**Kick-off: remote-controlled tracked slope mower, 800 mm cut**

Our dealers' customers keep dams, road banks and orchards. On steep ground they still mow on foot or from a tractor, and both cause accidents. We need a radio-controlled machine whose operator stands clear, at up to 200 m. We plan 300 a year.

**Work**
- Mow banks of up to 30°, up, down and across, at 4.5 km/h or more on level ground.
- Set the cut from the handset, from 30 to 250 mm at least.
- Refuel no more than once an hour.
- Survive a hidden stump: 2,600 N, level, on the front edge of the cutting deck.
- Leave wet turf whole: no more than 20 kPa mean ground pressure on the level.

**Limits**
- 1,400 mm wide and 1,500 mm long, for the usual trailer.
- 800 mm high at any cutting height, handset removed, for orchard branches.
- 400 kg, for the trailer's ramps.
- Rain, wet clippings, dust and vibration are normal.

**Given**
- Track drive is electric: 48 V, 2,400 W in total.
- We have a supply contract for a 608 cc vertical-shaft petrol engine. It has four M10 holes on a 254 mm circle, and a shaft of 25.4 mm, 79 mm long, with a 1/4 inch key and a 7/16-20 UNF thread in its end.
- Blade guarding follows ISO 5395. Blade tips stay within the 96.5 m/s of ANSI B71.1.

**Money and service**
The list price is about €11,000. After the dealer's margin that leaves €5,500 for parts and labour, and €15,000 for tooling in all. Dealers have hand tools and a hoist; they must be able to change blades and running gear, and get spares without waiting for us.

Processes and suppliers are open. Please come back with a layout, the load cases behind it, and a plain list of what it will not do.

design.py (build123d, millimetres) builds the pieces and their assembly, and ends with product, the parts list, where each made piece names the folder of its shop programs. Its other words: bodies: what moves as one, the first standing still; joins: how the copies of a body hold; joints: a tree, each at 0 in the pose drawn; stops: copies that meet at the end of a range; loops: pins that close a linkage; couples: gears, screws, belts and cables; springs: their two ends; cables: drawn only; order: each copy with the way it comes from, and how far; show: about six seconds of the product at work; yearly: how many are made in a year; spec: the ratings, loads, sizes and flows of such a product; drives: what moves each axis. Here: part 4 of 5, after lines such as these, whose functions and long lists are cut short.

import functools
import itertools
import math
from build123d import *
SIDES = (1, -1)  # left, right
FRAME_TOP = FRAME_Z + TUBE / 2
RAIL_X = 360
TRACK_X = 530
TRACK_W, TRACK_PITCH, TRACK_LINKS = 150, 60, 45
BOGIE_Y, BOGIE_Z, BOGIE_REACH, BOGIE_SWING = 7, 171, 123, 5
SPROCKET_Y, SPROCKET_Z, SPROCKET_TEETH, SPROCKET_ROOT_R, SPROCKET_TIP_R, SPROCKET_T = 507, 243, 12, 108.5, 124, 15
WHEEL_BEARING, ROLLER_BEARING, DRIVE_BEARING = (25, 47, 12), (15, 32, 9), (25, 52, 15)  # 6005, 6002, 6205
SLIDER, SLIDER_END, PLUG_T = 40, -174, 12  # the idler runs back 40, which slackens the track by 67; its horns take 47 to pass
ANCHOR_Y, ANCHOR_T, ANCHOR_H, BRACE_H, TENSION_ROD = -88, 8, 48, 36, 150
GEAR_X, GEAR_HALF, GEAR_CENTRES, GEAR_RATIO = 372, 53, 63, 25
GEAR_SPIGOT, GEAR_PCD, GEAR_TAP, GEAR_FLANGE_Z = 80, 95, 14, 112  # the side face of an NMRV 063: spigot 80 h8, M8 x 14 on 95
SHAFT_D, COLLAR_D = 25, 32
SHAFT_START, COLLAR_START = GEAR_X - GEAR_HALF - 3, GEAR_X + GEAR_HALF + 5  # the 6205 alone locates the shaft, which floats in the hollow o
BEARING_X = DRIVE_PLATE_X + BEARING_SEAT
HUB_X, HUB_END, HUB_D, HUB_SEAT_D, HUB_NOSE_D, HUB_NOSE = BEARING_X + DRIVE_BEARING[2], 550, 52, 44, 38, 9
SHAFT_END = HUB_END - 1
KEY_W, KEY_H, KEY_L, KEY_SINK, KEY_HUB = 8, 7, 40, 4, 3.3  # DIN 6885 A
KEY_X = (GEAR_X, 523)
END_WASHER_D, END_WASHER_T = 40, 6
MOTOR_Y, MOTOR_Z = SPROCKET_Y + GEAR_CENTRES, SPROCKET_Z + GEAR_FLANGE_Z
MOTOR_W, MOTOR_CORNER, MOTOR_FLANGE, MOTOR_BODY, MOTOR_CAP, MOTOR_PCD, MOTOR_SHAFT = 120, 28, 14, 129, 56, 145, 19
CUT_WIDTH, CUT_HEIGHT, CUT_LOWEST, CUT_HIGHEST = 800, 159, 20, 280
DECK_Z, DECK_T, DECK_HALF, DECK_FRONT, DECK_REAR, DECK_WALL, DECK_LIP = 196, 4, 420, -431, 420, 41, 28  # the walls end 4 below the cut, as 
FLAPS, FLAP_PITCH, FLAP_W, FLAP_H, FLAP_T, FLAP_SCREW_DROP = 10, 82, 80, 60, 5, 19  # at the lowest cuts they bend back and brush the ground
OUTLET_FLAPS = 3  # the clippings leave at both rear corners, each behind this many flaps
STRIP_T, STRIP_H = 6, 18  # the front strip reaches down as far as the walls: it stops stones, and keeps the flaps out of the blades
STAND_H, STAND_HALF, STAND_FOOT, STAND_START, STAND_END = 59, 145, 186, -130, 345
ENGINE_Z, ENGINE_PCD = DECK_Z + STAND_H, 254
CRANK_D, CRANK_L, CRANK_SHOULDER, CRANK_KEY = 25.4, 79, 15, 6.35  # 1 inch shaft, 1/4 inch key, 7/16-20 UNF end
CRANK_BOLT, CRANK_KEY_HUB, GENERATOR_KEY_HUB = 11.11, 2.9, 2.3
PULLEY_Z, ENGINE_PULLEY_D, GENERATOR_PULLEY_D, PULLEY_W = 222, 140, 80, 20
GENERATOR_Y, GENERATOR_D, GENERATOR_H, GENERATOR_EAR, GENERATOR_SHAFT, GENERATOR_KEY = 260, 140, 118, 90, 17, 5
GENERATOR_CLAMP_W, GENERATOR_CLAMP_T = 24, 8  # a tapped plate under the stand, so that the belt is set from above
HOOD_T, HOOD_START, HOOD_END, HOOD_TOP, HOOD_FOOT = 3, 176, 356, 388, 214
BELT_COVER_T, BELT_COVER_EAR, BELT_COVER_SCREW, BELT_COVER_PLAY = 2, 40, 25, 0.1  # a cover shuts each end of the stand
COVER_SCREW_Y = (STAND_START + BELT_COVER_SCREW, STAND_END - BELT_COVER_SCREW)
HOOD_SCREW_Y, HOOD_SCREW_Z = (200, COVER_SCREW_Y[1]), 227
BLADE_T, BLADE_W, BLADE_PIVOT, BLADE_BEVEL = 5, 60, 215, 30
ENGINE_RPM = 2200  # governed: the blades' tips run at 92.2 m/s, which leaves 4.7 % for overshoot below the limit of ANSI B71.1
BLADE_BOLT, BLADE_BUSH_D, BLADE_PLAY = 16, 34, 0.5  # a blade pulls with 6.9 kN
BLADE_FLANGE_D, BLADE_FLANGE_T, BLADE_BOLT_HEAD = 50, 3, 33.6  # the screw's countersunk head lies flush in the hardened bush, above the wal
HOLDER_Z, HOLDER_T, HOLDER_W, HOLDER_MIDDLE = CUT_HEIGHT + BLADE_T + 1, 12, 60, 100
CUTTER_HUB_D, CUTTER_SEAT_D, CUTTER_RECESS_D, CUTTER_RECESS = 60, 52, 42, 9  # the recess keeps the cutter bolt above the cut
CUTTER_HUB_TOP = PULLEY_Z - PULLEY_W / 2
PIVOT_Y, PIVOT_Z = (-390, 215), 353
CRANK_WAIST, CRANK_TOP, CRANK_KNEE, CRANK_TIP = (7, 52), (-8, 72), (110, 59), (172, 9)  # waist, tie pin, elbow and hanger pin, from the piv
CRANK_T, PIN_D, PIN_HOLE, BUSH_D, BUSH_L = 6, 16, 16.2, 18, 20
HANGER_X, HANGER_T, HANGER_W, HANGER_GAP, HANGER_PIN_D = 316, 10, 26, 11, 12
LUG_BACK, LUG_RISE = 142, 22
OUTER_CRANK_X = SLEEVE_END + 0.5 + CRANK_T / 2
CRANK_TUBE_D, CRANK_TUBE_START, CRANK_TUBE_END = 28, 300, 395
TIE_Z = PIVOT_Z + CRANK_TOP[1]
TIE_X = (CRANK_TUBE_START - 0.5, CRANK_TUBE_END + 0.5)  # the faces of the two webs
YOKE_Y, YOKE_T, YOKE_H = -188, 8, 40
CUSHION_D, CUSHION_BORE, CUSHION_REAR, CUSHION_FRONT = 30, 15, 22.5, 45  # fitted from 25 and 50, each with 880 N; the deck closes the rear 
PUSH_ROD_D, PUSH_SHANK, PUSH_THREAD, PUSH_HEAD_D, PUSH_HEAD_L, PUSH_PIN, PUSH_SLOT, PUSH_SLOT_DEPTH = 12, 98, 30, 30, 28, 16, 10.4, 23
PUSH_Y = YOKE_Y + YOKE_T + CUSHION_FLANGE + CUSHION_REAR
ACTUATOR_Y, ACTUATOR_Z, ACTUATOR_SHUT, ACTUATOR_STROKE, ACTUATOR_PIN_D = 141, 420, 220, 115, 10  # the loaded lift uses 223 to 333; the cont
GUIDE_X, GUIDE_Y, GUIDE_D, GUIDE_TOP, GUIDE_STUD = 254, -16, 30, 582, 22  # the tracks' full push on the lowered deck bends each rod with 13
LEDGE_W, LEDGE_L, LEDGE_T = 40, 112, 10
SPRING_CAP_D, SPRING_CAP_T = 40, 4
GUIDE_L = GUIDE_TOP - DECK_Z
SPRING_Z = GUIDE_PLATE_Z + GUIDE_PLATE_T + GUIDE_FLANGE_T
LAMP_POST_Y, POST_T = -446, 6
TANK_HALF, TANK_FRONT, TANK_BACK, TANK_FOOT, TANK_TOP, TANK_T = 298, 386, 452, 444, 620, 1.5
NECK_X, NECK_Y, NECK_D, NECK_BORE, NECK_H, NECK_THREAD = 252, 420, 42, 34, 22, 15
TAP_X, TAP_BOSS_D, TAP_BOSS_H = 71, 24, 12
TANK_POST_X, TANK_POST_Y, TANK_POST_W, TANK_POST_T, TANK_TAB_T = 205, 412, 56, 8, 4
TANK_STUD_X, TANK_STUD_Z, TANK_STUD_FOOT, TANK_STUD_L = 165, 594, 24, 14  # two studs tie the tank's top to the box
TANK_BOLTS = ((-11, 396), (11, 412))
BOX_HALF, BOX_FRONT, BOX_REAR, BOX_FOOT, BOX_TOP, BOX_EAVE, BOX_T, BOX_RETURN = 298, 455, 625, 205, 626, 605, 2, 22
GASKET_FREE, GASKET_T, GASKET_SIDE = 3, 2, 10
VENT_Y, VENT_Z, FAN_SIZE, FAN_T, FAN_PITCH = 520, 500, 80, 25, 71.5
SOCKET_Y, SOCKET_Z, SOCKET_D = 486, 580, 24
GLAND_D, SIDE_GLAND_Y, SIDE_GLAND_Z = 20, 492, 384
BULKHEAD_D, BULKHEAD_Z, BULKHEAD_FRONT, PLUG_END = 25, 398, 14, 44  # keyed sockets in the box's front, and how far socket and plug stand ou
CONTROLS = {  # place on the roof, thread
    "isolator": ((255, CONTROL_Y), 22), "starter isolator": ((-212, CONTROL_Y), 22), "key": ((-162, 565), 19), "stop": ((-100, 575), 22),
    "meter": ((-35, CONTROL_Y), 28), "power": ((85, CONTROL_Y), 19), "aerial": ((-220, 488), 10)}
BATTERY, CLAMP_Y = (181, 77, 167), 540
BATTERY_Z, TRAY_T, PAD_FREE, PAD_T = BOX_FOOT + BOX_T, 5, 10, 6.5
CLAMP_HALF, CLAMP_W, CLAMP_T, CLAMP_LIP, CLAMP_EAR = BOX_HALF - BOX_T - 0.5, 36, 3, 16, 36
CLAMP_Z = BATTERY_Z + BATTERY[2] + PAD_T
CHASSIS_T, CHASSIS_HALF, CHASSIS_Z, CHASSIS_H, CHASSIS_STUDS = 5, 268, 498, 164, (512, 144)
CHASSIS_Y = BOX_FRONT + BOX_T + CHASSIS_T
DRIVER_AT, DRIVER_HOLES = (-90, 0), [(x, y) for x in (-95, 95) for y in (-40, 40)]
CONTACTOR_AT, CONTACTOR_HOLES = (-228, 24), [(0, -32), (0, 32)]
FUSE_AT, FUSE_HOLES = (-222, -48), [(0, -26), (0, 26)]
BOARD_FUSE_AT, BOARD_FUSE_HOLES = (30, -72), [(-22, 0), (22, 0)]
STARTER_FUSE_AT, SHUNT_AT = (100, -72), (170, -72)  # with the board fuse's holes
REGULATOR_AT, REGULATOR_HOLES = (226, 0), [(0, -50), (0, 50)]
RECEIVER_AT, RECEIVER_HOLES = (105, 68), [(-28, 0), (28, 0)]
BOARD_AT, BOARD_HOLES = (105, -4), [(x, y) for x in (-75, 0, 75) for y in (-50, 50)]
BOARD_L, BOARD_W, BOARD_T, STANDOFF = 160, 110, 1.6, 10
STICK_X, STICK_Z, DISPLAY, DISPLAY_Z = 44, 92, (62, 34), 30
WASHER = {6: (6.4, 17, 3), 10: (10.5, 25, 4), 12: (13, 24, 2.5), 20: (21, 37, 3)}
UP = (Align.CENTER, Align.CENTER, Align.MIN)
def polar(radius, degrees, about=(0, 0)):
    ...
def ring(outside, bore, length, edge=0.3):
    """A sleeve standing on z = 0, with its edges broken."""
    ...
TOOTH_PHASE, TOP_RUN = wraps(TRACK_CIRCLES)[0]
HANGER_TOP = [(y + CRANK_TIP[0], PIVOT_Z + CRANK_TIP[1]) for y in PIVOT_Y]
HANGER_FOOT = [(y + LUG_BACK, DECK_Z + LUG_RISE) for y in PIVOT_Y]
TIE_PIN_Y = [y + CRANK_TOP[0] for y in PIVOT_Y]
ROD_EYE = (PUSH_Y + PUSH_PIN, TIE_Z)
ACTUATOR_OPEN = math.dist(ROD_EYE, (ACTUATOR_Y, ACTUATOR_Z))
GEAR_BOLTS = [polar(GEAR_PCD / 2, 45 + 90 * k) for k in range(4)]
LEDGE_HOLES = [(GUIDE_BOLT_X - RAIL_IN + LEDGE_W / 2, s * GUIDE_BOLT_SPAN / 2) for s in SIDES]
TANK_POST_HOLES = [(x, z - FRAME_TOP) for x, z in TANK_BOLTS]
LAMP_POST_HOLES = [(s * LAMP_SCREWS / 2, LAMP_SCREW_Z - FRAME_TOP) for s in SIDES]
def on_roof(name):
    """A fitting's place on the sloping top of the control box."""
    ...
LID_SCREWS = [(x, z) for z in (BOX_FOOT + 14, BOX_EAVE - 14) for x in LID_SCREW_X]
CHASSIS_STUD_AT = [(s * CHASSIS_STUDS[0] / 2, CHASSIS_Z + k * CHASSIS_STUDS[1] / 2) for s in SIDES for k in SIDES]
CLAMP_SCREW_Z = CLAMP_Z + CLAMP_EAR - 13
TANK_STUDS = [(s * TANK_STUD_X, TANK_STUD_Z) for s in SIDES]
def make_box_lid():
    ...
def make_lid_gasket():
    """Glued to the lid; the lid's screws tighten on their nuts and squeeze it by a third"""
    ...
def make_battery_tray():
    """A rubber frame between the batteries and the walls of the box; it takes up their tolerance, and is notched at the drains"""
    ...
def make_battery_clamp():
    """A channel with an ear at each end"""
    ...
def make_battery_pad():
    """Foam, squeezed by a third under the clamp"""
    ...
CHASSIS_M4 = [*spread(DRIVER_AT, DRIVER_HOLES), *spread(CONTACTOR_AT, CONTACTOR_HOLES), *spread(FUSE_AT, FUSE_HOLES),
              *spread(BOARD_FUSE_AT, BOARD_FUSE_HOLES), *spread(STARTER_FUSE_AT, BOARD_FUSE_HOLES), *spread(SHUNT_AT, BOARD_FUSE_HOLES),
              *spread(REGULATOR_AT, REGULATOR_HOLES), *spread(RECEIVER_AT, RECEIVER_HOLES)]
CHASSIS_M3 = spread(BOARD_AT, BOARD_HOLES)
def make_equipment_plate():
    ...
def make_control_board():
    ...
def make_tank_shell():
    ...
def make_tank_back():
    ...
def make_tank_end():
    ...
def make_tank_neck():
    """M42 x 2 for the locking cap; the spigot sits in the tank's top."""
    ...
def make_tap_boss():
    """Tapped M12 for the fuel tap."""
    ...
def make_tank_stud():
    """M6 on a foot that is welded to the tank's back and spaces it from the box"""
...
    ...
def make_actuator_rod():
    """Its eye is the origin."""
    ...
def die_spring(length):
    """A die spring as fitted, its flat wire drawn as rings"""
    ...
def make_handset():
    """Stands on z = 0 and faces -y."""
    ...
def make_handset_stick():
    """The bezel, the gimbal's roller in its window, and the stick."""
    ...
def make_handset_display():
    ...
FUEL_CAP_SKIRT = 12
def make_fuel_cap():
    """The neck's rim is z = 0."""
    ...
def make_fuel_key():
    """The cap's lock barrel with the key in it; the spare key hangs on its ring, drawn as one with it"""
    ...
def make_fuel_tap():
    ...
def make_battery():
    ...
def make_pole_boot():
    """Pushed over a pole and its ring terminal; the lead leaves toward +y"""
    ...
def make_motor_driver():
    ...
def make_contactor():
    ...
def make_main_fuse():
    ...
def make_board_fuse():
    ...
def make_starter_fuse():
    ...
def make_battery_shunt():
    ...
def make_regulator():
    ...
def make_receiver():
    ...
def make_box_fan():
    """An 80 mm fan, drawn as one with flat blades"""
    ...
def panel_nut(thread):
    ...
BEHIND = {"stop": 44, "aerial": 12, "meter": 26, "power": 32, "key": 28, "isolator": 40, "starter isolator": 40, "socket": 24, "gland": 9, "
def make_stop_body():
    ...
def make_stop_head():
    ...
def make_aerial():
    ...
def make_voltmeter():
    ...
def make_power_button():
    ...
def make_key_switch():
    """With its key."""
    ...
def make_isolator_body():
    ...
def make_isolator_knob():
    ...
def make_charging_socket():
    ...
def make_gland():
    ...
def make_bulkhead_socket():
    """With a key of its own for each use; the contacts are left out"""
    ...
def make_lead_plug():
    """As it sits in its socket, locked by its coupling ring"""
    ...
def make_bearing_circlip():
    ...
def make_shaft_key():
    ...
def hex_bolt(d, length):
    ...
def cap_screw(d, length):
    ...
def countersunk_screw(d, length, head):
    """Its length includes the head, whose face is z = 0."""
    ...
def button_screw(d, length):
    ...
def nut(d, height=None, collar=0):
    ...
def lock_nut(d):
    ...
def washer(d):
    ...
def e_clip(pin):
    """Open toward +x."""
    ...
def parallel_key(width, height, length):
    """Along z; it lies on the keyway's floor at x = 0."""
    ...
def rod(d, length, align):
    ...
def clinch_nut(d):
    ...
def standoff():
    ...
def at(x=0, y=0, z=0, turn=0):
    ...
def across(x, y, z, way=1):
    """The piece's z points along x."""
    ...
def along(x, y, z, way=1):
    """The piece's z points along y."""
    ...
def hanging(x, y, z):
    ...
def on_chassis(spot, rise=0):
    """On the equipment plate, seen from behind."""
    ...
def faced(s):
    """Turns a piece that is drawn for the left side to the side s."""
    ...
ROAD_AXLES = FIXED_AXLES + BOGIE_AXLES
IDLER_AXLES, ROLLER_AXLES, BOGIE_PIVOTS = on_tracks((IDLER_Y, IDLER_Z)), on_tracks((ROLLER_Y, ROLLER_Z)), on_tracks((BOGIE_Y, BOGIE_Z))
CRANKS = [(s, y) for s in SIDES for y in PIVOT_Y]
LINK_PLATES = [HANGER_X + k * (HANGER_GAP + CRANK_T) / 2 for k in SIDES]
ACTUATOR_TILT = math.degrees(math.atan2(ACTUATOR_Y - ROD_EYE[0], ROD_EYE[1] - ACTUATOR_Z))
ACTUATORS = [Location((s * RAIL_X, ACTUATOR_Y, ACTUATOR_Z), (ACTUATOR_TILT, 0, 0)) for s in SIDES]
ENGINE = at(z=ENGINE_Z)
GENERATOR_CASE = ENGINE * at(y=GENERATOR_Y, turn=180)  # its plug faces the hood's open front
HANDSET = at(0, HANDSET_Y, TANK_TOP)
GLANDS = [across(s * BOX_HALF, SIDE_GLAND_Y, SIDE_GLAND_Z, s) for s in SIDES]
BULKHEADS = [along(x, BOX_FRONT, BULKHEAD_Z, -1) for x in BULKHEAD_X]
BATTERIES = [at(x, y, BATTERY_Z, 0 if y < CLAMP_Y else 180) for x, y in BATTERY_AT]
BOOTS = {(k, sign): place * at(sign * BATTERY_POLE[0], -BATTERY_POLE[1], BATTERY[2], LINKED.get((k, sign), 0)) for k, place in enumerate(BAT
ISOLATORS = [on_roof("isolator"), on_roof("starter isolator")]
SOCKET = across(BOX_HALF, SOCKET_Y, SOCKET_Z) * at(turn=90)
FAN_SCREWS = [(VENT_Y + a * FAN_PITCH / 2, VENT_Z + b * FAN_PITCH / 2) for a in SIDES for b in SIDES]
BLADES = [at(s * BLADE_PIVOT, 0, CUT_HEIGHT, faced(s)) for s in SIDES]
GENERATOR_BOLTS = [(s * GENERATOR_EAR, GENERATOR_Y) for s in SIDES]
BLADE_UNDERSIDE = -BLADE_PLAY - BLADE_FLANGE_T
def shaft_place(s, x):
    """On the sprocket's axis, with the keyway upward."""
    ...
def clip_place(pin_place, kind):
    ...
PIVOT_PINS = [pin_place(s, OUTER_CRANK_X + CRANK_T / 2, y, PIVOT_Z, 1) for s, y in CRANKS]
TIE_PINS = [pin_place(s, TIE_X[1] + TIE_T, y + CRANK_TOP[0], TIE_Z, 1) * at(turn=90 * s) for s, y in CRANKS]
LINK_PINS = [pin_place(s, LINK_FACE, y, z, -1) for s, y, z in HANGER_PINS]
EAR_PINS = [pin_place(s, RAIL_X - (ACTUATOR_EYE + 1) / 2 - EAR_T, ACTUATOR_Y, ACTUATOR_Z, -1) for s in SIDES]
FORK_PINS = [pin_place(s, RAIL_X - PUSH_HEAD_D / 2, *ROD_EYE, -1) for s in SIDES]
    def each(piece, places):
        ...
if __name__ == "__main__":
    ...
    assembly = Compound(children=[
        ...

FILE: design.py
        *each(outer_ring(DRIVE_BEARING), [shaft_place(s, BEARING_X) for s in SIDES]),  # Drive bearing outer ring
        *each(make_drive_shaft(), [shaft_place(s, SHAFT_START) for s in SIDES]),  # Drive shaft
        *each(make_shaft_key(), [shaft_place(s, x) * across(SHAFT_D / 2 - KEY_SINK, 0, 0) for s in SIDES for x in KEY_X]),  # Shaft key
        *each(make_bearing_circlip(), [shaft_place(s, HUB_X + 0.05) for s in SIDES]),  # Bearing circlip
        *each(make_sprocket_hub(), [shaft_place(s, HUB_X) for s in SIDES]),  # Sprocket hub
        *each(make_sprocket(), [Plane((s * TRACK_X, SPROCKET_Y, SPROCKET_Z), (0, *polar(1, TOOTH_PHASE)), (1, 0, 0)).location for s in SIDES]),  # Sprocket
        *each(make_end_washer(), [shaft_place(s, HUB_END) for s in SIDES] + [hanging(0, 0, HOLDER_Z + CUTTER_RECESS), hanging(0, GENERATOR_Y, CUTTER_HUB_TOP)]),  # End washer
        *each(hex_bolt(10, 20), [shaft_place(s, HUB_END + END_WASHER_T) for s in SIDES] + [hanging(0, GENERATOR_Y, CUTTER_HUB_TOP - END_WASHER_T)]),  # End bolt
        # Deck
        at(z=DECK_Z) * make_deck(),  # Deck-1
        *each(make_deck_lug(), [at(s * x, y, z) for s in SIDES for y, z in HANGER_FOOT for x in LINK_PLATES]),  # Deck lug
        *each(make_deck_rib(), [at(s * GUIDE_X, GUIDE_Y, DECK_Z) for s in SIDES]),  # Deck rib
        *each(make_guide_foot(), [at(s * GUIDE_X, GUIDE_Y, DECK_Z) for s in SIDES]),  # Guide foot
        *each(make_guide_rod(), [at(s * GUIDE_X, GUIDE_Y, DECK_Z) for s in SIDES]),  # Guide rod
        *each(hex_bolt(12, 25), [hanging(s * GUIDE_X, GUIDE_Y, DECK_Z - DECK_T) for s in SIDES]),  # Guide bolt
        *each(make_deck_spring(), [at(s * GUIDE_X, GUIDE_Y, SPRING_Z) for s in SIDES]),  # Deck spring
        *each(make_spring_cap(), [at(s * GUIDE_X, GUIDE_Y, GUIDE_TOP) for s in SIDES]),  # Spring cap
        *each(lock_nut(12), [at(s * GUIDE_X, GUIDE_Y, GUIDE_TOP + SPRING_CAP_T) for s in SIDES]),  # Spring nut
        *each(make_flap(), [at(x, DECK_FRONT + DECK_T, FLAP_SCREW_Z) for x in FLAP_X] + [at(x, DECK_REAR - DECK_T, FLAP_SCREW_Z, 180) for x in OUTLET_FLAP_X]),  # Flap
        along(0, DECK_FRONT + DECK_T + FLAP_T, FLAP_SCREW_Z) * make_flap_strip(),  # Flap strip-1
        *each(make_outlet_strip(), [along(s * OUTLET_MIDDLE, DECK_REAR - DECK_T - FLAP_T, FLAP_SCREW_Z, -1) for s in SIDES]),  # Outlet strip
        *each(button_screw(6, 16), [along(x, DECK_FRONT, FLAP_SCREW_Z, -1) for x in FLAP_X] + [along(x, DECK_REAR, FLAP_SCREW_Z) for x in OUTLET_FLAP_X]),  # Flap screw
        at(z=DECK_Z) * make_engine_stand(),  # Engine stand-1
        *each(hex_bolt(10, 25), [hanging(x, y, DECK_Z - DECK_T) for x, y in STAND_BOLTS]),  # Stand bolt
        *each(lock_nut(10), [at(x, y, DECK_Z + DECK_T) for x, y in STAND_BOLTS]),  # Stand nut
        *each(clinch_nut(6), [across(s * (STAND_HALF - DECK_T), HOOD_SCREW_Y[0], HOOD_SCREW_Z, -s) for s in SIDES]),  # Hood nut
        *each(make_belt_cover(), [at(0, STAND_START, DECK_Z), at(0, STAND_END, DECK_Z, 180)]),  # Belt cover
        *each(clinch_nut(6), [across(s * (BELT_COVER_HALF - BELT_COVER_T), y, HOOD_SCREW_Z, -s) for y in COVER_SCREW_Y for s in SIDES]),  # Belt cover nut
        *each(hex_bolt(6, 16), [across(s * STAND_HALF, COVER_SCREW_Y[0], HOOD_SCREW_Z, s) for s in SIDES]),  # Belt cover screw
        at(z=HOOD_TOP) * make_generator_hood(),  # Generator hood-1
        *each(hex_bolt(6, 16), [across(s * (STAND_HALF + HOOD_T), y, HOOD_SCREW_Z, s) for s in SIDES for y in HOOD_SCREW_Y]),  # Hood screw
        # Engine, generator and cutter
        ENGINE * make_engine_block(),  # Engine block-1
        ENGINE * make_engine_shroud(),  # Engine shroud-1
        ENGINE * at(z=SCREEN_FOOT) * make_fan_screen(),  # Fan screen-1
        ENGINE * at(CLEANER_X, CLEANER_Y) * make_air_cleaner(),  # Air cleaner-1
        ENGINE * make_muffler(),  # Muffler-1
        ENGINE * make_starter(),  # Starter-1
        ENGINE * across(128, 10, 60) * make_oil_filter(),  # Oil filter-1
        ENGINE * at(*DIPSTICK_AT, 180, 60) * make_dipstick_cap(),  # Dipstick cap-1
        ENGINE * make_fuel_pump(),  # Fuel pump-1
        ENGINE * make_choke_lever(),  # Choke lever-1
        ENGINE * make_crankshaft(),  # Crankshaft-1
        *each(hex_bolt(10, 25), [hanging(x, y, ENGINE_Z - DECK_T) for x, y in ENGINE_BOLTS]),  # Engine bolt
        ENGINE * at(CRANK_D / 2 - 3.6, 0, CRANK_KEY_Z) * parallel_key(CRANK_KEY, CRANK_KEY, CRANK_KEY_L),  # Crank key-1
        at(z=PULLEY_Z) * make_engine_pulley(),  # Engine pulley-1
        GENERATOR_CASE * make_generator_stator(),  # Generator stator-1
        ENGINE * at(y=GENERATOR_Y) * make_generator_rotor(),  # Generator rotor-1
        *each(hex_bolt(10, 25), [at(x, y, ENGINE_Z + 12) for x, y in GENERATOR_BOLTS]),  # Generator bolt
        at(0, GENERATOR_Y, ENGINE_Z - DECK_T - GENERATOR_CLAMP_T) * make_generator_clamp(),  # Generator clamp-1
        at(0, GENERATOR_Y, PULLEY_Z) * make_generator_pulley(),  # Generator pulley-1
        at(z=PULLEY_Z) * make_v_belt(),  # V-belt-1
        at(z=HOLDER_Z) * make_cutter_hub(),  # Cutter hub-1
        at(z=HOLDER_Z) * make_blade_holder(),  # Blade holder-1
        hanging(0, 0, HOLDER_Z + CUTTER_RECESS - END_WASHER_T) * hex_bolt(CRANK_BOLT, 38.1),  # Cutter bolt-1
        *each(make_blade(), BLADES),  # Blade
        *each(make_blade_bush(), [place * at(z=BLADE_UNDERSIDE) for place in BLADES]),  # Blade bush
        *each(countersunk_screw(BLADE_BOLT, 30, BLADE_BOLT_HEAD), [place * hanging(0, 0, BLADE_UNDERSIDE) for place in BLADES]),  # Blade bolt
        *each(nut(BLADE_BOLT, 8), [at(s * BLADE_PIVOT, 0, HOLDER_Z + HOLDER_T) for s in SIDES]),  # Blade nut
        # Lift
        *each(make_crank_arm(), [at(s * x, y, PIVOT_Z) for s, y in CRANKS for x in LINK_PLATES]),  # Crank arm
        *each(make_crank_cheek(), [at(s * OUTER_CRANK_X, y, PIVOT_Z) for s, y in CRANKS]),  # Crank cheek
        *each(make_crank_tube(), [across(s * CRANK_TUBE_START, y + CRANK_TOP[0], TIE_Z, s) for s, y in CRANKS]),  # Crank tube
        *each(ring(BUSH_D, PIN_D, BUSH_L, 0), [across(s * x, y + CRANK_TOP[0], TIE_Z, s) for s, y in CRANKS for x in (CRANK_TUBE_START + 0.5, CRANK_TUBE_END - BUSH_L - 0.5)]),  # Crank bush
        *each(make_pivot_pin(), PIVOT_PINS),  # Pivot pin
        *each(e_clip(PIN_D), [clip_place(place, "pivot") for place in PIVOT_PINS]),  # Pivot clip
        *each(make_tie_bar(), [Location((s * x, TIE_PIN_Y[0], TIE_Z), (0, faced(s * way), 0)) for s in SIDES for x, way in zip(TIE_X, (-1, 1))]),  # Tie bar
        *each(make_tie_pin(), TIE_PINS),  # Tie pin
        *each(e_clip(PIN_D), [clip_place(place, "tie") for place in TIE_PINS]),  # Tie clip
        *each(make_hanger(), [at(s * HANGER_X, y, z) for s in SIDES for y, z in HANGER_TOP]),  # Hanger
        *each(make_hanger_pin(), LINK_PINS),  # Hanger pin
        *each(e_clip(HANGER_PIN_D), [clip_place(place, "hanger") for place in LINK_PINS]),  # Hanger clip
        *each(make_yoke(), [Location((s * YOKE_X, YOKE_Y, TIE_Z), (0, faced(s), 0)) for s in SIDES]),  # Yoke
        *each(make_cushion_guide(), [along(s * RAIL_X, YOKE_Y + YOKE_T, TIE_Z, -1) for s in SIDES]),  # Cushion guide
        *each(make_push_rod(), [along(s * RAIL_X, PUSH_Y, TIE_Z) for s in SIDES]),  # Push rod
        *each(die_spring(CUSHION_REAR), [along(s * RAIL_X, PUSH_Y - CUSHION_REAR, TIE_Z) for s in SIDES]),  # Rear cushion spring
        *each(die_spring(CUSHION_FRONT), [along(s * RAIL_X, YOKE_Y, TIE_Z, -1) for s in SIDES]),  # Front cushion spring
        *each(washer(12), [along(s * RAIL_X, YOKE_Y - CUSHION_FRONT, TIE_Z, -1) for s in SIDES]),  # Cushion washer
        *each(lock_nut(12), [along(s * RAIL_X, YOKE_Y - CUSHION_FRONT - WASHER[12][2], TIE_Z, -1) for s in SIDES]),  # Cushion nut
        *each(make_actuator_case(), ACTUATORS),  # Actuator case
        *each(make_actuator_motor(), ACTUATORS),  # Actuator motor
        *each(make_actuator_rod(), [place * at(z=ACTUATOR_OPEN) for place in ACTUATORS]),  # Actuator rod
        *each(make_actuator_pin(), EAR_PINS),  # Actuator pin
        *each(make_fork_pin(), FORK_PINS),  # Fork pin
        *each(e_clip(ACTUATOR_PIN_D), [clip_place(place, "actuator") for place in EAR_PINS] + [clip_place(place, "fork") for place in FORK_PINS]),  # Actuator clip
        # Tank
        at() * make_tank_shell(),  # Tank shell-1
        at(0, TANK_BACK - TANK_T / 2, (TANK_FOOT + TANK_TOP) / 2) * make_tank_back(),  # Tank back-1
        *each(make_tank_end(), [at(s * (TANK_HALF - 1 - TANK_T / 2), TANK_FRONT + TANK_T, (TANK_FOOT + TANK_TOP) / 2) for s in SIDES]),  # Tank end
        at(NECK_X, NECK_Y, TANK_TOP) * make_tank_neck(),  # Tank neck-1
        hanging(TAP_X, NECK_Y, TANK_FOOT) * make_tap_boss(),  # Tap boss-1
        *each(make_tank_tab(), [at(s * TANK_POST_X, TANK_POST_Y - TANK_TAB_T, FRAME_TOP) for s in SIDES]),  # Tank tab
        *each(make_tank_stud(), [along(x, BOX_FRONT, z) for x, z in TANK_STUDS]),  # Tank stud
        *each(washer(6), [along(x, BOX_FRONT + BOX_T, z) for x, z in TANK_STUDS]),  # Tank washer
        *each(lock_nut(6), [along(x, BOX_FRONT + BOX_T + WASHER[6][2], z) for x, z in TANK_STUDS]),  # Tank nut
        *each(hex_bolt(8, 12), [along(s * TANK_POST_X + x, TANK_POST_Y - TANK_TAB_T, z, -1) for s in SIDES for x, z in TANK_BOLTS]),  # Tank bolt
        at(NECK_X, NECK_Y, TANK_TOP + NECK_H) * make_fuel_cap(),  # Fuel cap-1
        at(NECK_X, NECK_Y, TANK_TOP + NECK_H + 10, 40) * make_fuel_key(),  # Fuel cap key-1
        at(TAP_X, NECK_Y, TANK_FOOT - TAP_BOSS_H) * make_fuel_tap(),  # Fuel tap-1
        # Control box
        at(z=BATTERY_Z) * make_battery_tray(),  # Battery tray-1
        *each(make_battery(), BATTERIES),  # Battery
        *each(make_pole_boot(), BOOTS.values()),  # Pole boot
        at(0, CLAMP_Y, CLAMP_Z) * make_battery_clamp(),  # Battery clamp-1
        at(0, CLAMP_Y, CLAMP_Z) * make_battery_pad(),  # Battery pad-1
        *each(button_screw(6, 16), [across(s * BOX_HALF, CLAMP_Y, CLAMP_SCREW_Z, s) for s in SIDES]),  # Clamp screw
        *each(lock_nut(6), [across(s * (CLAMP_HALF - CLAMP_T), CLAMP_Y, CLAMP_SCREW_Z, -s) for s in SIDES]),  # Clamp nut
        *each(rod(6, 16, UP), [along(x, BOX_FRONT, z) for x, z in CHASSIS_STUD_AT]),  # Plate stud
        on_chassis((0, 0)) * make_equipment_plate(),  # Equipment plate-1
        *each(lock_nut(6), [along(x, CHASSIS_Y, z) for x, z in CHASSIS_STUD_AT]),  # Plate nut
        on_chassis(DRIVER_AT) * make_motor_driver(),  # Motor driver-1
        on_chassis(CONTACTOR_AT) * make_contactor(),  # Contactor-1
        on_chassis(FUSE_AT) * make_main_fuse(),  # Main fuse-1
        on_chassis(BOARD_FUSE_AT) * make_board_fuse(),  # Board fuse-1
        on_chassis(STARTER_FUSE_AT) * make_starter_fuse(),  # Starter fuse-1
        on_chassis(SHUNT_AT) * make_battery_shunt(),  # Battery shunt-1
        on_chassis(REGULATOR_AT) * make_regulator(),  # Charge regulator-1
        on_chassis(RECEIVER_AT) * make_receiver(),  # Radio receiver-1
        *each(cap_screw(4, 8), [on_chassis(hole, 4) for hole in CHASSIS_M4]),  # Equipment screw
        *each(standoff(), [on_chassis(hole) for hole in CHASSIS_M3]),  # Board standoff
        on_chassis(BOARD_AT, STANDOFF) * make_control_board(),  # Control board-1
        *each(cap_screw(3, 6), [on_chassis(hole, STANDOFF + BOARD_T) for hole in CHASSIS_M3]),  # Board screw
        across(BOX_HALF - BOX_T, VENT_Y, VENT_Z, -1) * make_box_fan(),  # Box fan-1
        *each(button_screw(4, 12), [across(BOX_HALF, y, z) for y, z in FAN_SCREWS]),  # Fan screw
        *each(lock_nut(4), [across(BOX_HALF - BOX_T - 4, y, z, -1) for y, z in FAN_SCREWS]),  # Fan nut
        *each(make_gland(), GLANDS),  # Cable gland
        *each(panel_nut(GLAND_D), GLANDS),  # Gland nut
        *each(make_bulkhead_socket(), BULKHEADS),  # Bulkhead socket
        *each(panel_nut(BULKHEAD_D), BULKHEADS),  # Bulkhead nut
        *each(make_lead_plug(), BULKHEADS),  # Lead plug
        SOCKET * make_charging_socket(),  # Charging socket-1
        SOCKET * panel_nut(SOCKET_D),  # Socket nut-1
        on_roof("stop") * make_stop_body(),  # Stop button body-1
        on_roof("stop") * make_stop_head(),  # Stop button head-1
        on_roof("stop") * panel_nut(CONTROLS["stop"][1]),  # Stop button nut-1
        on_roof("aerial") * make_aerial(),  # Aerial-1
        on_roof("aerial") * panel_nut(CONTROLS["aerial"][1]),  # Aerial nut-1
        on_roof("meter") * make_voltmeter(),  # Voltmeter-1
        on_roof("meter") * panel_nut(CONTROLS["meter"][1]),  # Voltmeter nut-1
        on_roof("power") * make_power_button(),  # Power button-1
        on_roof("power") * panel_nut(CONTROLS["power"][1]),  # Power button nut-1
        on_roof("key") * make_key_switch(),  # Key switch-1
        on_roof("key") * panel_nut(CONTROLS["key"][1]),  # Key switch nut-1
        *each(make_isolator_body(), ISOLATORS),  # Isolator body
        *each(make_isolator_knob(), ISOLATORS),  # Isolator knob
        *each(panel_nut(CONTROLS["isolator"][1]), ISOLATORS),  # Isolator nut
        *each(clinch_nut(5), [along(x, BOX_REAR, z) for x, z in LID_SCREWS]),  # Lid nut
        at(y=BOX_REAR + GASKET_T) * make_lid_gasket(),  # Lid gasket-1
        at(y=BOX_REAR + GASKET_T) * make_box_lid(),  # Box lid-1
        *each(button_screw(5, 8), [along(x, BOX_REAR + GASKET_T + BOX_T, z) for x, z in LID_SCREWS]),  # Lid screw
        # Handset
        HANDSET * make_handset(),  # Handset-1
        *each(make_handset_stick(), [HANDSET * along(s * STICK_X, 0, STICK_Z, -1) for s in SIDES]),  # Handset stick
        HANDSET * along(0, 0, DISPLAY_Z, -1) * make_handset_display(),  # Handset display-1
    ])

# Materials and finishes

BLACK, ZINC = "#17191b paint", "zinc steel"
S235, S355, C45 = "mild steel S235", "structural steel S355", "steel C45"


def thread(male, d, start, end, pitch=None):
    """A thread between two points, or between two heights on the z axis."""
    start, end = ([0, 0, p] if isinstance(p, (int, float)) else list(p) for p in (start, end))
    return {"male": male, "d": d, "pitch": pitch or {3: 0.5, 4: 0.7, 6: 1, 8: 1.25, 10: 1.5, 12: 1.75, 16: 2, 20: 2.5}[d], "from": start, "to": end}


def made(material, finish, *names, **more):
    return {name: {"folder": name.lower().replace(" ", "_"), "material": material, "finish": finish, **more} for name in names}


def standard(name, *pieces):
    return {piece: {"bought": name} for piece in pieces}


def unit(name, *parts):
    """The parts of one bought unit: piece, material, finish, grams, and its threads."""
    return {piece: {"bought": name, "material": material, "finish": finish, "grams": grams, **({"threads": threads} if threads else {})}
            for piece, material, finish, grams, *threads in parts}


def sealed_bearing(use, designation, sizes, grams):
    return unit("sealed ball bearing {}, {} x {} x {}".format(designation, *sizes),
                *[(f"{use} bearing {ring_name} ring", "bearing steel 100Cr6", "bright steel", round(share * grams)) for ring_name, share in (("inner", 0.3), ("outer", 0.7))])


def panel_threads(d, behind, pitch=1.5):
    return thread(True, d, 0, -min(behind, 12), pitch), thread(False, d, -BOX_T, -BOX_T - 5, pitch)


def stud_threads(d, half, length):
    return [thread(True, d, s * half, s * (half - length)) for s in SIDES]


GLAND_THREADS, SOCKET_THREADS = panel_threads(GLAND_D, BEHIND["gland"]), panel_threads(SOCKET_D, BEHIND["socket"])
BULKHEAD_THREADS = panel_threads(BULKHEAD_D, BEHIND["bulkhead"])
CONTROL_THREADS = {name: panel_threads(d, BEHIND[name]) for name, (_, d) in CONTROLS.items()}

pieces = {
    **made(S235, BLACK, "Side rail", "Front beam", "Rear beam", "Tube cap", "Outrigger cover", "Track channel", "Tension sheath", "Tension anchor", "Roller cheek",
           "Drive strut", "Guide plate", "Actuator ear", "Lamp panel", "Lamp hood", "Box shell", "Left box side", "Right box side", "Box stay",
           "Box lid", "Battery clamp", "Fork cheek", "Fork back", "Tension slider", "Deck", "Deck lug", "Deck rib", "Generator hood", "Tie bar",
           "Engine stand", "Belt cover", "Tank back", "Tank end", "Tank tab", "Bumper stub", "Bumper foot"),
    **made(S355, BLACK, "Pivot sleeve", "Crush sleeve", "Yoke", "Outrigger plate", "Drive plate", "Rocker", "Crank arm", "Crank cheek", "Crank tube", "Hanger", "Cutter hub",
           "Outrigger pad", "Bogie tube", "Guide foot"),
    **made(S355, "#3a3d42 paint", "Bumper tube"),
    **made("steel DC01", BLACK, "Tank shell"),
    **made(S235, BLACK, "Tank post", threads=[thread(False, 8, (x, 0, z), (x, TANK_POST_T, z)) for x, z in TANK_POST_HOLES]),
    **made(S235, BLACK, "Lamp post", threads=[thread(False, 6, (x, 0, z), (x, POST_T, z)) for x, z in LAMP_POST_HOLES]),
    **made(S235, BLACK, "Slider plug", threads=[thread(False, 16, 0, PLUG_T)]),
    **made(S355, BLACK, "Guide ledge", threads=[thread(False, 10, (x, y, 0), (x, y, LEDGE_T)) for x, y in LEDGE_HOLES]),
    **made(S235, ZINC, "Generator clamp", threads=[thread(False, 10, (s * GENERATOR_EAR, 0, 0), (s * GENERATOR_EAR, 0, GENERATOR_CLAMP_T)) for s in SIDES]),
    **made(S235, BLACK, "Tank neck", threads=[thread(True, NECK_D, NECK_H, NECK_H - NECK_THREAD, 2)]),
    **made(S235, BLACK, "Tap boss", threads=[thread(False, 12, 0, TAP_BOSS_H)]),
    **made(S235, BLACK, "Tank stud", threads=[thread(True, 6, TANK_STUD_L, BOX_T)]),
    **made(S355, BLACK, "Blade holder", threads=[thread(False, BLADE_BOLT, (s * BLADE_PIVOT, 0, 0), (s * BLADE_PIVOT, 0, HOLDER_T)) for s in SIDES]),
    **made(S235, ZINC, "Flap strip", threads=[thread(False, 6, (x, 0, 0), (x, 0, STRIP_T)) for x in FLAP_X]),
    **made(S235, ZINC, "Outlet strip", threads=[thread(False, 6, (x - OUTLET_MIDDLE, 0, 0), (x - OUTLET_MIDDLE, 0, STRIP_T)) for x in OUTLET_X]),
    **made(S355, ZINC, "Sprocket", "Sprocket hub"),
    **made("alloy steel 42CrMo4", ZINC, "End washer"),

    **made(S235, ZINC, "Spring cap", "Wheel sleeve", "Idler sleeve", "Roller sleeve", "Wheel spacer", "Bogie spacer", "Idler spacer", "Roller spacer"),
    **made("ductile iron", ZINC, "Road wheel"),
    **made("ductile iron", BLACK, "Idler"),
    **made(C45, ZINC, "Carrier roller", "Bearing housing", "Bogie journal", "Pivot pin", "Tie pin", "Hanger pin", "Actuator pin", "Fork pin"),
    **made(C45, "blackened steel", "Blade bush"),
    **made("aluminium 6061-T6", "aluminium", "Engine pulley", "Generator pulley"),
    **made(C45, ZINC, "Wheel axle", threads=stud_threads(*AXLES["wheel"])),
    **made(C45, ZINC, "Bogie axle", threads=stud_threads(*AXLES["bogie"])),
    **made(C45, ZINC, "Idler axle", threads=stud_threads(*AXLES["idler"])),
    **made(C45, ZINC, "Roller axle", threads=stud_threads(*AXLES["roller"])),
    **made("alloy steel 42CrMo4", ZINC, "Drive shaft", threads=[thread(False, 10, SHAFT_END - SHAFT_START, SHAFT_END - SHAFT_START - SHAFT_TAP)]),
    **made(C45, ZINC, "Push rod", threads=[thread(True, PUSH_ROD_D, -PUSH_SHANK, PUSH_THREAD - PUSH_SHANK)]),
    **made("alloy steel 42CrMo4", "chrome", "Guide rod", threads=[thread(False, 12, 0, GUIDE_TAP), thread(True, 12, GUIDE_L + GUIDE_STUD, GUIDE_L + 3.5)]),
    **made("phosphor bronze", "bronze", "Rocker bush", "Cushion guide"),
    **made("acetal (POM)", "black plastic", "Guide bush"),
    **made("alloy steel 42CrMo4", "blackened steel", "Blade"),
    **made("spring steel", "#8e1b22 paint", "Deck spring"),
    **made("rubber", "#23272a rubber", "Flap", "Battery tray"),
    **made("foam", "#23272a rubber", "Battery pad", "Lid gasket"),
    **made("aluminium 5052-H32", "aluminium", "Equipment plate",
           threads=[thread(False, d, (x, y, 0), (x, y, -CHASSIS_T)) for d, holes in ((4, CHASSIS_M4), (3, CHASSIS_M3)) for x, y in holes]),
    **made("FR4", "green", "Control board"),
    # Wheels, idlers and rollers take bearings of clearance C3, since both rings are pressed. Their axles' nuts clamp soft sleeves: tighten M20 to 120 N m, M12 to 35.
    **sealed_bearing("Wheel", "6005-2RS C3", WHEEL_BEARING, 80), **sealed_bearing("Roller", "6002-2RS C3", ROLLER_BEARING, 30), **sealed_bearing("Drive", "6205-2RS", DRIVE_BEARING, 128),
    # Screws that go into a tapped hole or a clinch nut are set with medium thread locker, the cutter bolt too; all bolts are class 8.8 or better.
    **standard("ISO4017 M6x12", "Lamp screw"), **standard("ISO4017 M6x16", "Hood screw", "Belt cover screw"), **standard("ISO4017 M8x12", "Tank bolt"),
    **standard("ISO4017 M10x20", "End bolt"), **standard("ISO4017 M10x25", "Stand bolt", "Engine bolt", "Generator bolt", "Guide plate bolt"),
    **standard("ISO4017 M10x70", "Bumper bolt"), **standard("ISO4017 M12x25", "Guide bolt"),
    **standard("ISO4762 M3x6", "Board screw"), **standard("ISO4762 M4x8", "Equipment screw"), **standard("ISO4762 M8x25", "Motor screw"), **standard("ISO4762 M8x30", "Gearbox screw"),
    **standard("ISO7380 M4x12", "Fan screw"), **standard("ISO7380 M5x8", "Lid screw"), **standard("ISO7380 M6x16", "Flap screw", "Clamp screw"),
    **standard("ISO4032 M16", "Tension nut", "Tension jam nut"), **standard("ISO4035 M16", "Blade nut"),
    **standard("ISO10511 M4", "Fan nut"), **standard("ISO7040 M6", "Clamp nut", "Plate nut", "Tank nut"), **standard("ISO7040 M10", "Bumper nut", "Stand nut"),
    **standard("ISO7040 M12", "Roller nut", "Spring nut", "Cushion nut"), **standard("ISO7040 M20", "Axle nut"),
    **standard("ISO7089 M12", "Roller washer", "Cushion washer"), **standard("ISO7089 M20", "Axle washer"),
    **standard("DIN6799 12", "Pivot clip", "Tie clip"), **standard("DIN6799 9", "Hanger clip"), **standard("DIN6799 8", "Actuator clip"),
    **standard(f"ROD M16x{TENSION_ROD}", "Tension screw"), **standard("STUD M6x16", "Plate stud"), **standard("CLINCH M5", "Lid nut"), **standard("CLINCH M6", "Hood nut", "Belt cover nut"),
    **unit("heavy washer DIN 7349 M6, 6.4 x 17 x 3", ("Tank washer", "steel", ZINC, 4.6)), **unit("heavy washer DIN 7349 M10, 10.5 x 25 x 4", ("Guide washer", "steel", ZINC, 12.7)),
    **unit("countersunk socket screw ISO 10642 M16 x 30, class 10.9", ("Blade bolt", "steel", "blackened steel", 60, thread(True, BLADE_BOLT, (BLADE_BOLT - BLADE_BOLT_HEAD) / 2, -30))),
    **unit("hexagon bolt 7/16-20 UNF x 1 1/2, grade 8", ("Cutter bolt", "steel", ZINC, 40, thread(True, CRANK_BOLT, 0, -38.1, 1.27))),
    **unit("wrapped composite bush 16 x 18 x 20", ("Pivot bush", "mild steel strip with sintered bronze and PTFE lining", "tin-plated steel", 8),
           ("Crank bush", "mild steel strip with sintered bronze and PTFE lining", "tin-plated steel", 8)),
    **unit("parallel key DIN6885 A 8 x 7 x 40, steel C45", ("Shaft key", C45, "bright steel", 17)),
    **unit("square key 1/4 x 1/4 x 2 3/16 inch", ("Crank key", C45, "bright steel", 17)),
    **unit("hexagon standoff M3 x 10, male-female, brass", ("Board standoff", "brass", "brass", 2, thread(False, 3, STANDOFF, STANDOFF - 7), thread(True, 3, 0, 1 - CHASSIS_T))),
    **unit("bore circlip DIN 472 52 x 2, groove 55 x 2.15", ("Bearing circlip", "spring steel", "blackened spring steel", 8.5)),
    "Cable tie": {"bought": "cable tie 4.8 x 250, nylon, 220 N", "material": "pa6", "finish": "black plastic", "grams": 1.6, "flexible": True},
    **unit("rubber boot for a battery pole of 12", ("Pole boot", "rubber", "black rubber", 2)),
    **unit("die spring JIS B 5012, red, 30 x 15 x 25, 353 N/mm", ("Rear cushion spring", "spring steel", "#c4202c paint", 50)),
    **unit("die spring JIS B 5012, red, 30 x 15 x 50, 176 N/mm", ("Front cushion spring", "spring steel", "#c4202c paint", 100)),
    **unit(f"rubber track {TRACK_W} x {TRACK_PITCH} x {TRACK_LINKS} with steel cords and cores", ("Track", "rubber", "#26282a rubber", 16000)),
    **unit("cogged V-belt AX33, 13 x 8, inside length 838", ("V-belt", "rubber", "black rubber", 92)),
    **unit(f"worm gearbox size 63, {GEAR_RATIO}:1, hollow output 25, oil bath and lip seals",
           ("Gearbox case", "aluminium", "aluminium", 3700, *[thread(False, 8, (*polar(MOTOR_PCD / 2, 45 + 90 * k, (0, GEAR_CENTRES)), GEAR_FLANGE_Z), (*polar(MOTOR_PCD / 2, 45 + 90 * k, (0, GEAR_CENTRES)), GEAR_FLANGE_Z - 14)) for k in range(4)],
            *[thread(False, 8, (s * GEAR_HALF, y, z), (s * (GEAR_HALF - GEAR_TAP), y, z)) for s in SIDES for y, z in GEAR_BOLTS]),
           ("Gearbox wheel", "bronze", "bright steel", 1700), ("Gearbox worm", "steel", "bright steel", 800)),
    **unit("brushless motor 48 V 1200 W, 3000 rpm, with Hall sensors, thermistor and spring-applied brake 8 N m", ("Motor stator", "aluminium", "aluminium", 4600), ("Motor rotor", "steel", "bright steel", 2000),
           ("Motor brake", "steel", "blackened steel", 1100), ("Motor cap", "pa6", "#1c1e20 plastic", 120)),
    **unit(f"vertical-shaft petrol engine 608 cc, 12 kW, governed at {ENGINE_RPM} rpm, electric start with solenoid, fuel cut-off valve, regulated 12 V charging coil",
           ("Engine block", "aluminium", "aluminium", 17000, *[thread(False, 10, (x, y, 0), (x, y, 24)) for x, y in ENGINE_BOLTS]),
           ("Engine shroud", "pp", "#3b3c3e plastic", 1200), ("Fan screen", "pp", "#2a2c2e plastic", 150), ("Air cleaner", "pp", "#24272a plastic", 650),
           ("Muffler", "steel", "black paint", 2300), ("Starter", "steel", "black paint", 1900), ("Oil filter", "steel", "black paint", 250),
           ("Dipstick cap", "pa6", "#e2c21c plastic", 30), ("Fuel pump", "aluminium", ZINC, 300), ("Choke lever", "pa6", "#f0601c plastic", 20),
           ("Crankshaft", "steel", "bright steel", 11200, thread(False, CRANK_BOLT, -CRANK_L, CRANK_TAP - CRANK_L, 1.27))),
    **unit("permanent-magnet generator 48 V 2500 W at 4000 rpm, sealed", ("Generator stator", "aluminium", "aluminium", 5200),
           ("Generator rotor", "steel", "bright steel", 2600, thread(False, 10, CUTTER_HUB_TOP + 1 - ENGINE_Z, CUTTER_HUB_TOP + 23 - ENGINE_Z))),
    **unit(f"electric linear actuator 12 V, 2500 N, 6 mm/s, stroke {ACTUATOR_STROKE}, self-locking, with end switches and Hall sensor", ("Actuator case", "aluminium", "#e4e2dc paint", 620),
           ("Actuator motor", "steel", "#cfc8bb paint", 480), ("Actuator rod", "stainless steel", "aluminium", 300)),
    **unit("LED work lamp 12 V 18 W", ("Lamp body", "aluminium", "black paint", 420), ("Lamp lens", "PC", "#eef1f4 plastic", 60)),
    **unit("sealed lead-acid battery 12 V 20 Ah", ("Battery", "ABS and lead", "#2b2d30 plastic", 6000)),
    **unit("two-channel brushless motor driver 48 V, 2 x 40 A, 80 A peak, with brake outputs, thermistor inputs and a limit on returned current", ("Motor driver", "aluminium", "black paint", 1500)),
    **unit("main contactor 48 V 200 A, coil 12 V", ("Contactor", "pa6", "grey plastic", 350)),
    **unit("fuse block 58 V with strip fuse 125 A and blade fuse 5 A", ("Main fuse", "pa6", "black plastic", 90)),
    **unit("fuse holder with blade fuse 25 A", ("Board fuse", "pa6", "black plastic", 20)),
    **unit("fuse holder with strip fuse 125 A", ("Starter fuse", "pa6", "black plastic", 45)),
    **unit("battery shunt 200 A, 75 mV, with temperature sensor", ("Battery shunt", "pa6", "black plastic", 80)),
    **unit("rectifier and regulator 48 V 50 A, output fused at 60 A, which holds the charge through its shunt to 6 A", ("Charge regulator", "aluminium", "aluminium", 450)),
    **unit("radio receiver 2.4 GHz, 8 channels, 5 V, with failsafe", ("Radio receiver", "ABS", "black plastic", 15)),
    **unit("stub aerial 2.4 GHz, M10 stud, IP65, with coaxial lead", ("Aerial", "ABS", "#d8d4c8 plastic", 9, CONTROL_THREADS["aerial"][0]), ("Aerial nut", "brass", "nickel", 3, CONTROL_THREADS["aerial"][1])),
    **unit("axial fan 80 x 80 x 25, 12 V 2 W", ("Box fan", "pbt", "black plastic", 74)),
    **unit("dome gland M20 x 1.5 with lock nut and seal insert, nylon, for leads to 13 mm", ("Cable gland", "pa6", "black plastic", 13, GLAND_THREADS[0]), ("Gland nut", "pa6", "black plastic", 2, GLAND_THREADS[1])),
    **unit("keyed bulkhead connector M25 x 1.5, IP67, with its plug: 7 poles of 10 A, 3 of 50 A or 2 of 125 A",
           ("Bulkhead socket", "pa6", "black plastic", 22, BULKHEAD_THREADS[0], thread(True, BULKHEAD_D, BULKHEAD_FRONT, 4, 1.5)), ("Bulkhead nut", "pa6", "black plastic", 3, BULKHEAD_THREADS[1]),
           ("Lead plug", "pa6", "black plastic", 30, thread(False, BULKHEAD_D, BULKHEAD_FRONT, BULKHEAD_FRONT - 8, 1.5))),
    **unit("charging socket 48 V with cover, for a charger of 3 A", ("Charging socket", "pa6", "black plastic", 30, SOCKET_THREADS[0]), ("Socket nut", "pa6", "black plastic", 3, SOCKET_THREADS[1])),
    **unit("emergency stop switch 22 mm, twist release, IP65, NC contact 12 V 6 A", ("Stop button body", "pa6", "black plastic", 36, CONTROL_THREADS["stop"][0]),
           ("Stop button head", "pa6", "red plastic", 14), ("Stop button nut", "pa6", "grey plastic", 4, CONTROL_THREADS["stop"][1])),
    **unit("panel voltmeter 60 V, IP65, its lead fused at 1 A", ("Voltmeter", "ABS", "black plastic", 25, CONTROL_THREADS["meter"][0]), ("Voltmeter nut", "ABS", "black plastic", 4, CONTROL_THREADS["meter"][1])),
    **unit("panel push button 19 mm, latching, IP65, 12 V 20 A", ("Power button", "pa6", "red plastic", 25, CONTROL_THREADS["power"][0]), ("Power button nut", "brass", "nickel", 4, CONTROL_THREADS["power"][1])),
    **unit("key switch 19 mm, IP65, 12 V 20 A", ("Key switch", "zinc", "nickel", 55, CONTROL_THREADS["key"][0]), ("Key switch nut", "brass", "nickel", 4, CONTROL_THREADS["key"][1])),
    **unit("battery isolator switch 48 V, 200 A, IP65", ("Isolator body", "pa6", "#e6e2d6 plastic", 90, CONTROL_THREADS["isolator"][0]), ("Isolator knob", "pa6", "red plastic", 15),
           ("Isolator nut", "pa6", "grey plastic", 4, CONTROL_THREADS["isolator"][1])),
    **unit("locking fuel cap M42 x 2 with seal, roll-over vent and key", ("Fuel cap", "aluminium", "#2a8fc0 paint", 110, thread(False, NECK_D, 0, -FUEL_CAP_SKIRT, 2)), ("Fuel cap key", "steel", "#4a4d50 plastic", 25)),
    **unit("fuel tap M12 with strainer and sealing washer", ("Fuel tap", "zinc", ZINC, 50, thread(True, 12, 0, 10))),
    **unit("radio handset 2.4 GHz with two sticks and display, cordless, on four AA cells", ("Handset", "ABS", "#ecebee plastic", 520), ("Handset stick", "ABS", "#202226 plastic", 20), ("Handset display", "glass", "#a9c4b4 plastic", 20)),
}


# Bodies and joints

def copies(piece, *numbers):
    return [f"{piece}-{n}" for n in numbers]


def first(count, *names):
    """Copies 1 to count of each piece."""
    return [f"{name}-{n}" for name in names for n in range(1, count + 1)]


def pair(k, *names):
    """The k-th two copies of each piece: those on one axle, one crank or one side."""
    return [f"{name}-{n}" for name in names for n in (2 * k - 1, 2 * k)]


def nth(k, *names):
    return [f"{name}-{k}" for name in names]


def hinge(name, on, moves, where, axis=(1, 0, 0), **more):
    return {"name": name, "type": "hinge", "on": on, "moves": moves, "at": list(where), "axis": list(axis), **more}


def crank_angle(lift):
    """How far the bell cranks turn when the deck rises by lift."""
    foot = (LUG_BACK, DECK_Z + LUG_RISE + lift - PIVOT_Z)
    arm, reach, link = math.hypot(*CRANK_TIP), math.hypot(*foot), math.dist(HANGER_TOP[0], HANGER_FOOT[0])
    return math.degrees(math.atan2(foot[1], foot[0]) + math.acos((arm ** 2 + reach ** 2 - link ** 2) / (2 * arm * reach)) - math.atan2(*CRANK_TIP[::-1]))


def rod_travel(lift):
    """How far the actuators' rods run out when the deck rises by lift."""
    top = Vector(CRANK_TOP)
    eye = Vector(ROD_EYE) + top.rotate(Axis.Z, crank_angle(lift)) - top
    return (eye - Vector(ACTUATOR_Y, ACTUATOR_Z)).length - ACTUATOR_OPEN


LIFT = [CUT_LOWEST - CUT_HEIGHT, CUT_HIGHEST - CUT_HEIGHT]
HANDS = [(1, "left", 1), (2, "right", -1)]  # copy, name, side
ENGINE_PARTS = first(1, "Engine block", "Engine shroud", "Fan screen", "Air cleaner", "Muffler", "Starter", "Oil filter", "Dipstick cap", "Fuel pump", "Choke lever")

# The idlers' forks and the generator are set by their nuts and bolts and count as fixed, and so do the push rods, which give 5 mm in their springs
bodies = {
    "frame": ["Side rail-1"],
    "deck": [*first(1, "Deck", "Flap strip", "Engine stand", "Generator hood", "Generator stator", "Generator clamp", "V-belt"), *ENGINE_PARTS, *first(8, "Deck lug"),
             *first(2, "Deck rib", "Guide foot", "Guide rod", "Guide bolt", "Spring cap", "Spring nut", "Generator bolt", "Outlet strip", "Hood nut", "Belt cover", "Belt cover screw"),
             *first(FLAPS + 2 * OUTLET_FLAPS, "Flap", "Flap screw"), *first(len(STAND_BOLTS), "Stand bolt", "Stand nut"), *first(4, "Belt cover nut", "Hood screw", "Engine bolt"),
             *copies("Hanger pin", 2, 4, 6, 8), *copies("Hanger clip", 2, 4, 6, 8)],
    "cutter": [*first(1, "Crankshaft", "Crank key", "Engine pulley", "Cutter hub", "Blade holder", "Cutter bolt"), "End washer-3",
               *first(2, "Blade bush", "Blade bolt", "Blade nut")],
    "generator rotor": ["Generator rotor-1", "Generator pulley-1", "End washer-4", "End bolt-3"],
}
joints = [
    {"name": "lift", "type": "slide", "on": "frame", "moves": "deck", "at": [GUIDE_X, GUIDE_Y, SPRING_Z], "axis": [0, 0, 1], "range": LIFT},
    hinge("cutter", "deck", "cutter", (0, 0, ENGINE_Z), (0, 0, -1)),
    hinge("generator", "deck", "generator rotor", (0, GENERATOR_Y, ENGINE_Z), (0, 0, -1)),
]
couples = [{"follows": "generator", "drive": "cutter", "between": ["Generator pulley-1", "Engine pulley-1"], "belt": "V-belt-1"}]
drives = [{"joint": "cutter", "by": ["Engine block-1", "Crankshaft-1"], "rated": 32, "peak": 36, "speed": ENGINE_RPM * 6}]
loops, stops, springs = [], [], []

for n, hand, s in HANDS:
    sprocket, bogie, tie = f"{hand} sprocket", f"{hand} bogie", f"{hand} tie"
    bodies[f"blade {n}"] = [f"Blade-{n}"]
    joints.append(hinge(f"blade {n}", "cutter", f"blade {n}", (s * BLADE_PIVOT, 0, CUT_HEIGHT), (0, 0, 1), holds_by="load"))

    bodies[sprocket] = [*nth(n, "Sprocket", "Sprocket hub", "Drive shaft", "Gearbox wheel", "Drive bearing inner ring", "End washer", "End bolt"), *pair(n, "Shaft key")]
    bodies[f"{hand} motor"] = nth(n, "Motor rotor", "Gearbox worm")
    joints += [hinge(sprocket, "frame", sprocket, (s * TRACK_X, SPROCKET_Y, SPROCKET_Z)), hinge(f"{hand} motor", "frame", f"{hand} motor", (s * GEAR_X, MOTOR_Y, MOTOR_Z), (0, 0, 1))]
    couples.append({"follows": f"{hand} motor", "drive": sprocket, "ratio": GEAR_RATIO, "between": nth(n, "Gearbox worm", "Gearbox wheel"), "unit": True})
    drives.append({"joint": sprocket, "by": nth(n, "Motor stator", "Motor rotor"), "rated": 78, "peak": 200, "speed": 3000 * 6 / GEAR_RATIO, "brake": True})  # at 30 A and at 80 A

    bodies[bogie] = pair(n, "Rocker", "Rocker bush")
    joints.append(hinge(bogie, "frame", bogie, BOGIE_PIVOTS[n - 1], range=[-BOGIE_SWING, BOGIE_SWING], holds_by="load"))
    runners = [(f"{hand} idler", "frame", IDLER_AXLES[n - 1], [f"Idler-{n}", *pair(8 + n, "Wheel bearing outer ring")]),
               (f"{hand} carrier roller", "frame", ROLLER_AXLES[n - 1], [f"Carrier roller-{n}", *pair(n, "Roller bearing outer ring")])]
    for k, end, tilt in ((2 * n - 1, "front", -1), (2 * n, "rear", 1)):
        runners += [(f"{hand} {end} wheel", "frame", ROAD_AXLES[k - 1], [f"Road wheel-{k}", *pair(k, "Wheel bearing outer ring")]),
                    (f"{hand} {end} bogie wheel", bogie, ROAD_AXLES[k + 3], [f"Road wheel-{k + 4}", *pair(k + 4, "Wheel bearing outer ring")])]
        bodies[bogie] += [f"Bogie axle-{k}", f"Wheel sleeve-{k + 4}", *pair(k, "Bogie spacer"), *pair(k + 4, "Wheel bearing inner ring", "Axle washer", "Axle nut")]
        stops.append({"joint": bogie, "at": tilt * BOGIE_SWING, "between": [f"Bogie spacer-{2 * k}", f"Track channel-{n}"]})
    for name, on, where, parts in runners:
        bodies[name] = parts
        joints.append(hinge(name, on, name, where))
        couples.append({"follows": name, "drive": sprocket, "between": [parts[0], f"Sprocket-{n}"], "belt": f"Track-{n}"})

    for k, end, y, top, foot in zip((2 * n - 1, 2 * n), ("front", "rear"), PIVOT_Y, HANGER_TOP, HANGER_FOOT):
        crank, hanger = f"{hand} {end} crank", f"{hand} {end} hanger"
        bodies[crank] = [*pair(k, "Crank arm", "Crank bush"), *nth(k, "Crank cheek", "Crank tube", "Pivot pin", "Pivot clip"), *nth(2 * k - 1, "Hanger pin", "Hanger clip")]
        bodies[hanger] = [f"Hanger-{k}"]
        joints += [hinge(crank, "frame", crank, (s * RAIL_X, y, PIVOT_Z)), hinge(hanger, crank, hanger, (s * HANGER_X, *top))]
        loops.append({"between": [hanger, "deck"], "at": [s * HANGER_X, *foot], "axis": [1, 0, 0]})
    bodies[tie] = [*pair(n, "Tie bar", "Tie pin", "Tie clip"), f"Actuator clip-{n + 2}",
                   *nth(n, "Yoke", "Cushion guide", "Push rod", "Rear cushion spring", "Front cushion spring", "Cushion washer", "Cushion nut", "Fork pin")]
    bodies[f"{hand} actuator"] = nth(n, "Actuator case", "Actuator motor")
    bodies[f"{hand} lift rod"] = [f"Actuator rod-{n}"]
    joints += [hinge(tie, f"{hand} front crank", tie, (s * YOKE_X, TIE_PIN_Y[0], TIE_Z)),
               hinge(f"{hand} actuator", "frame", f"{hand} actuator", (s * RAIL_X, ACTUATOR_Y, ACTUATOR_Z)),
               {"name": f"{hand} lift rod", "type": "slide", "on": f"{hand} actuator", "moves": f"{hand} lift rod", "at": [s * RAIL_X, *ROD_EYE],
                "axis": [0, *polar(1, 90 + ACTUATOR_TILT)], "range": [rod_travel(lift) for lift in LIFT]}]
    loops += [{"between": [tie, f"{hand} rear crank"], "at": [s * YOKE_X, TIE_PIN_Y[1], TIE_Z], "axis": [1, 0, 0]},
              {"between": [f"{hand} lift rod", tie], "at": [s * RAIL_X, *ROD_EYE], "axis": [1, 0, 0]}]
    drives.append({"joint": f"{hand} lift rod", "by": nth(n, "Actuator case", "Actuator rod"), "rated": 2500, "peak": 2500, "speed": 6,
                   "brake": True})
    springs.append({"copy": f"Deck spring-{n}", "from": ["frame", [s * GUIDE_X, GUIDE_Y, SPRING_Z]], "to": ["deck", [s * GUIDE_X, GUIDE_Y, GUIDE_TOP]]})


# Joins

def joined(how, piece, *others):
    return [[other, piece, how] for other in others]


joins = [
    *joined("weld", "Front beam-1", *first(2, "Side rail", "Tube cap", "Lamp post", "Lamp hood"), *first(4, "Crush sleeve"), "Lamp panel-1"),
    *joined("weld", "Lamp panel-1", *first(2, "Lamp hood")),
    *joined("weld", "Rear beam-1", *first(2, "Side rail", "Tank post"), "Box shell-1"),
    *joined("weld", "Box shell-1", "Left box side-1", "Right box side-1"),
    *joined("weld", "Left box side-1", "Box stay-1"), *joined("weld", "Right box side-1", "Box stay-2"),
    *joined("press", "Box shell-1", *first(4, "Plate stud"), *first(len(LID_SCREWS), "Lid nut")),
    *joined("weld", "Bumper tube-1", *first(2, "Bumper stub")),
    *joined("weld", "Deck-1", *first(8, "Deck lug"), *first(2, "Guide foot", "Deck rib")),
    *joined("press", "Engine stand-1", *first(2, "Hood nut")),
    *joined("weld", "Blade holder-1", "Cutter hub-1"),
    *joined("weld", "Tank shell-1", *first(1, "Tank back", "Tank neck", "Tap boss"), *first(2, "Tank end", "Tank tab")),
    *joined("weld", "Tank back-1", *first(2, "Tank end", "Tank stud")),
    *joined("glue", "Box shell-1", "Battery tray-1"), *joined("glue", "Battery clamp-1", "Battery pad-1"), *joined("glue", "Box lid-1", "Lid gasket-1"),
    *joined("rests", "Tank shell-1", "Handset-1"),
]
for n, hand, s in HANDS:
    outriggers = copies("Outrigger plate", *range(4 * n - 3, 4 * n + 1))
    joins += [
        *joined("weld", f"Side rail-{n}", f"Tube cap-{n + 2}", *pair(n, "Pivot sleeve", "Actuator ear", "Outrigger pad"), *nth(n, "Drive strut", "Guide ledge", "Box stay")),
        *joined("weld", f"Track channel-{n}", *outriggers, *nth(n, "Tension sheath", "Tension anchor", "Bogie tube"), *pair(n, "Roller cheek")),
        *joined("weld", f"Tension anchor-{n}", *pair(n, "Roller cheek")),
        *joined("weld", f"Yoke-{n}", *pair(n, "Tie bar")),
        *joined("weld", f"Drive plate-{n}", f"Drive strut-{n}", outriggers[-1]),
        *joined("weld", f"Bumper foot-{n}", f"Bumper stub-{n}"),
        *joined("weld", f"Fork back-{n}", *pair(n, "Fork cheek"), f"Tension slider-{n}"),
        *joined("weld", f"Tension slider-{n}", f"Slider plug-{n}"),
        *joined("weld", f"Sprocket-{n}", f"Sprocket hub-{n}"),
        *joined("weld", f"Deck rib-{n}", f"Guide foot-{n}"),
        *joined("press", f"Belt cover-{n}", *pair(n, "Belt cover nut")),
        *joined("tie", f"Side rail-{n}", *copies("Cable tie", *range(3 * n - 2, 3 * n + 1))),
        *joined("snap", f"Bearing housing-{n}", f"Bearing circlip-{n}"),
        *joined("press", f"Guide plate-{n}", f"Guide bush-{n}"),
        *joined("press", f"Idler-{n}", *pair(8 + n, "Wheel bearing outer ring")),
        *joined("press", f"Carrier roller-{n}", *pair(n, "Roller bearing outer ring")),
        *joined("press", f"Drive shaft-{n}", f"Drive bearing inner ring-{n}"),
    ]
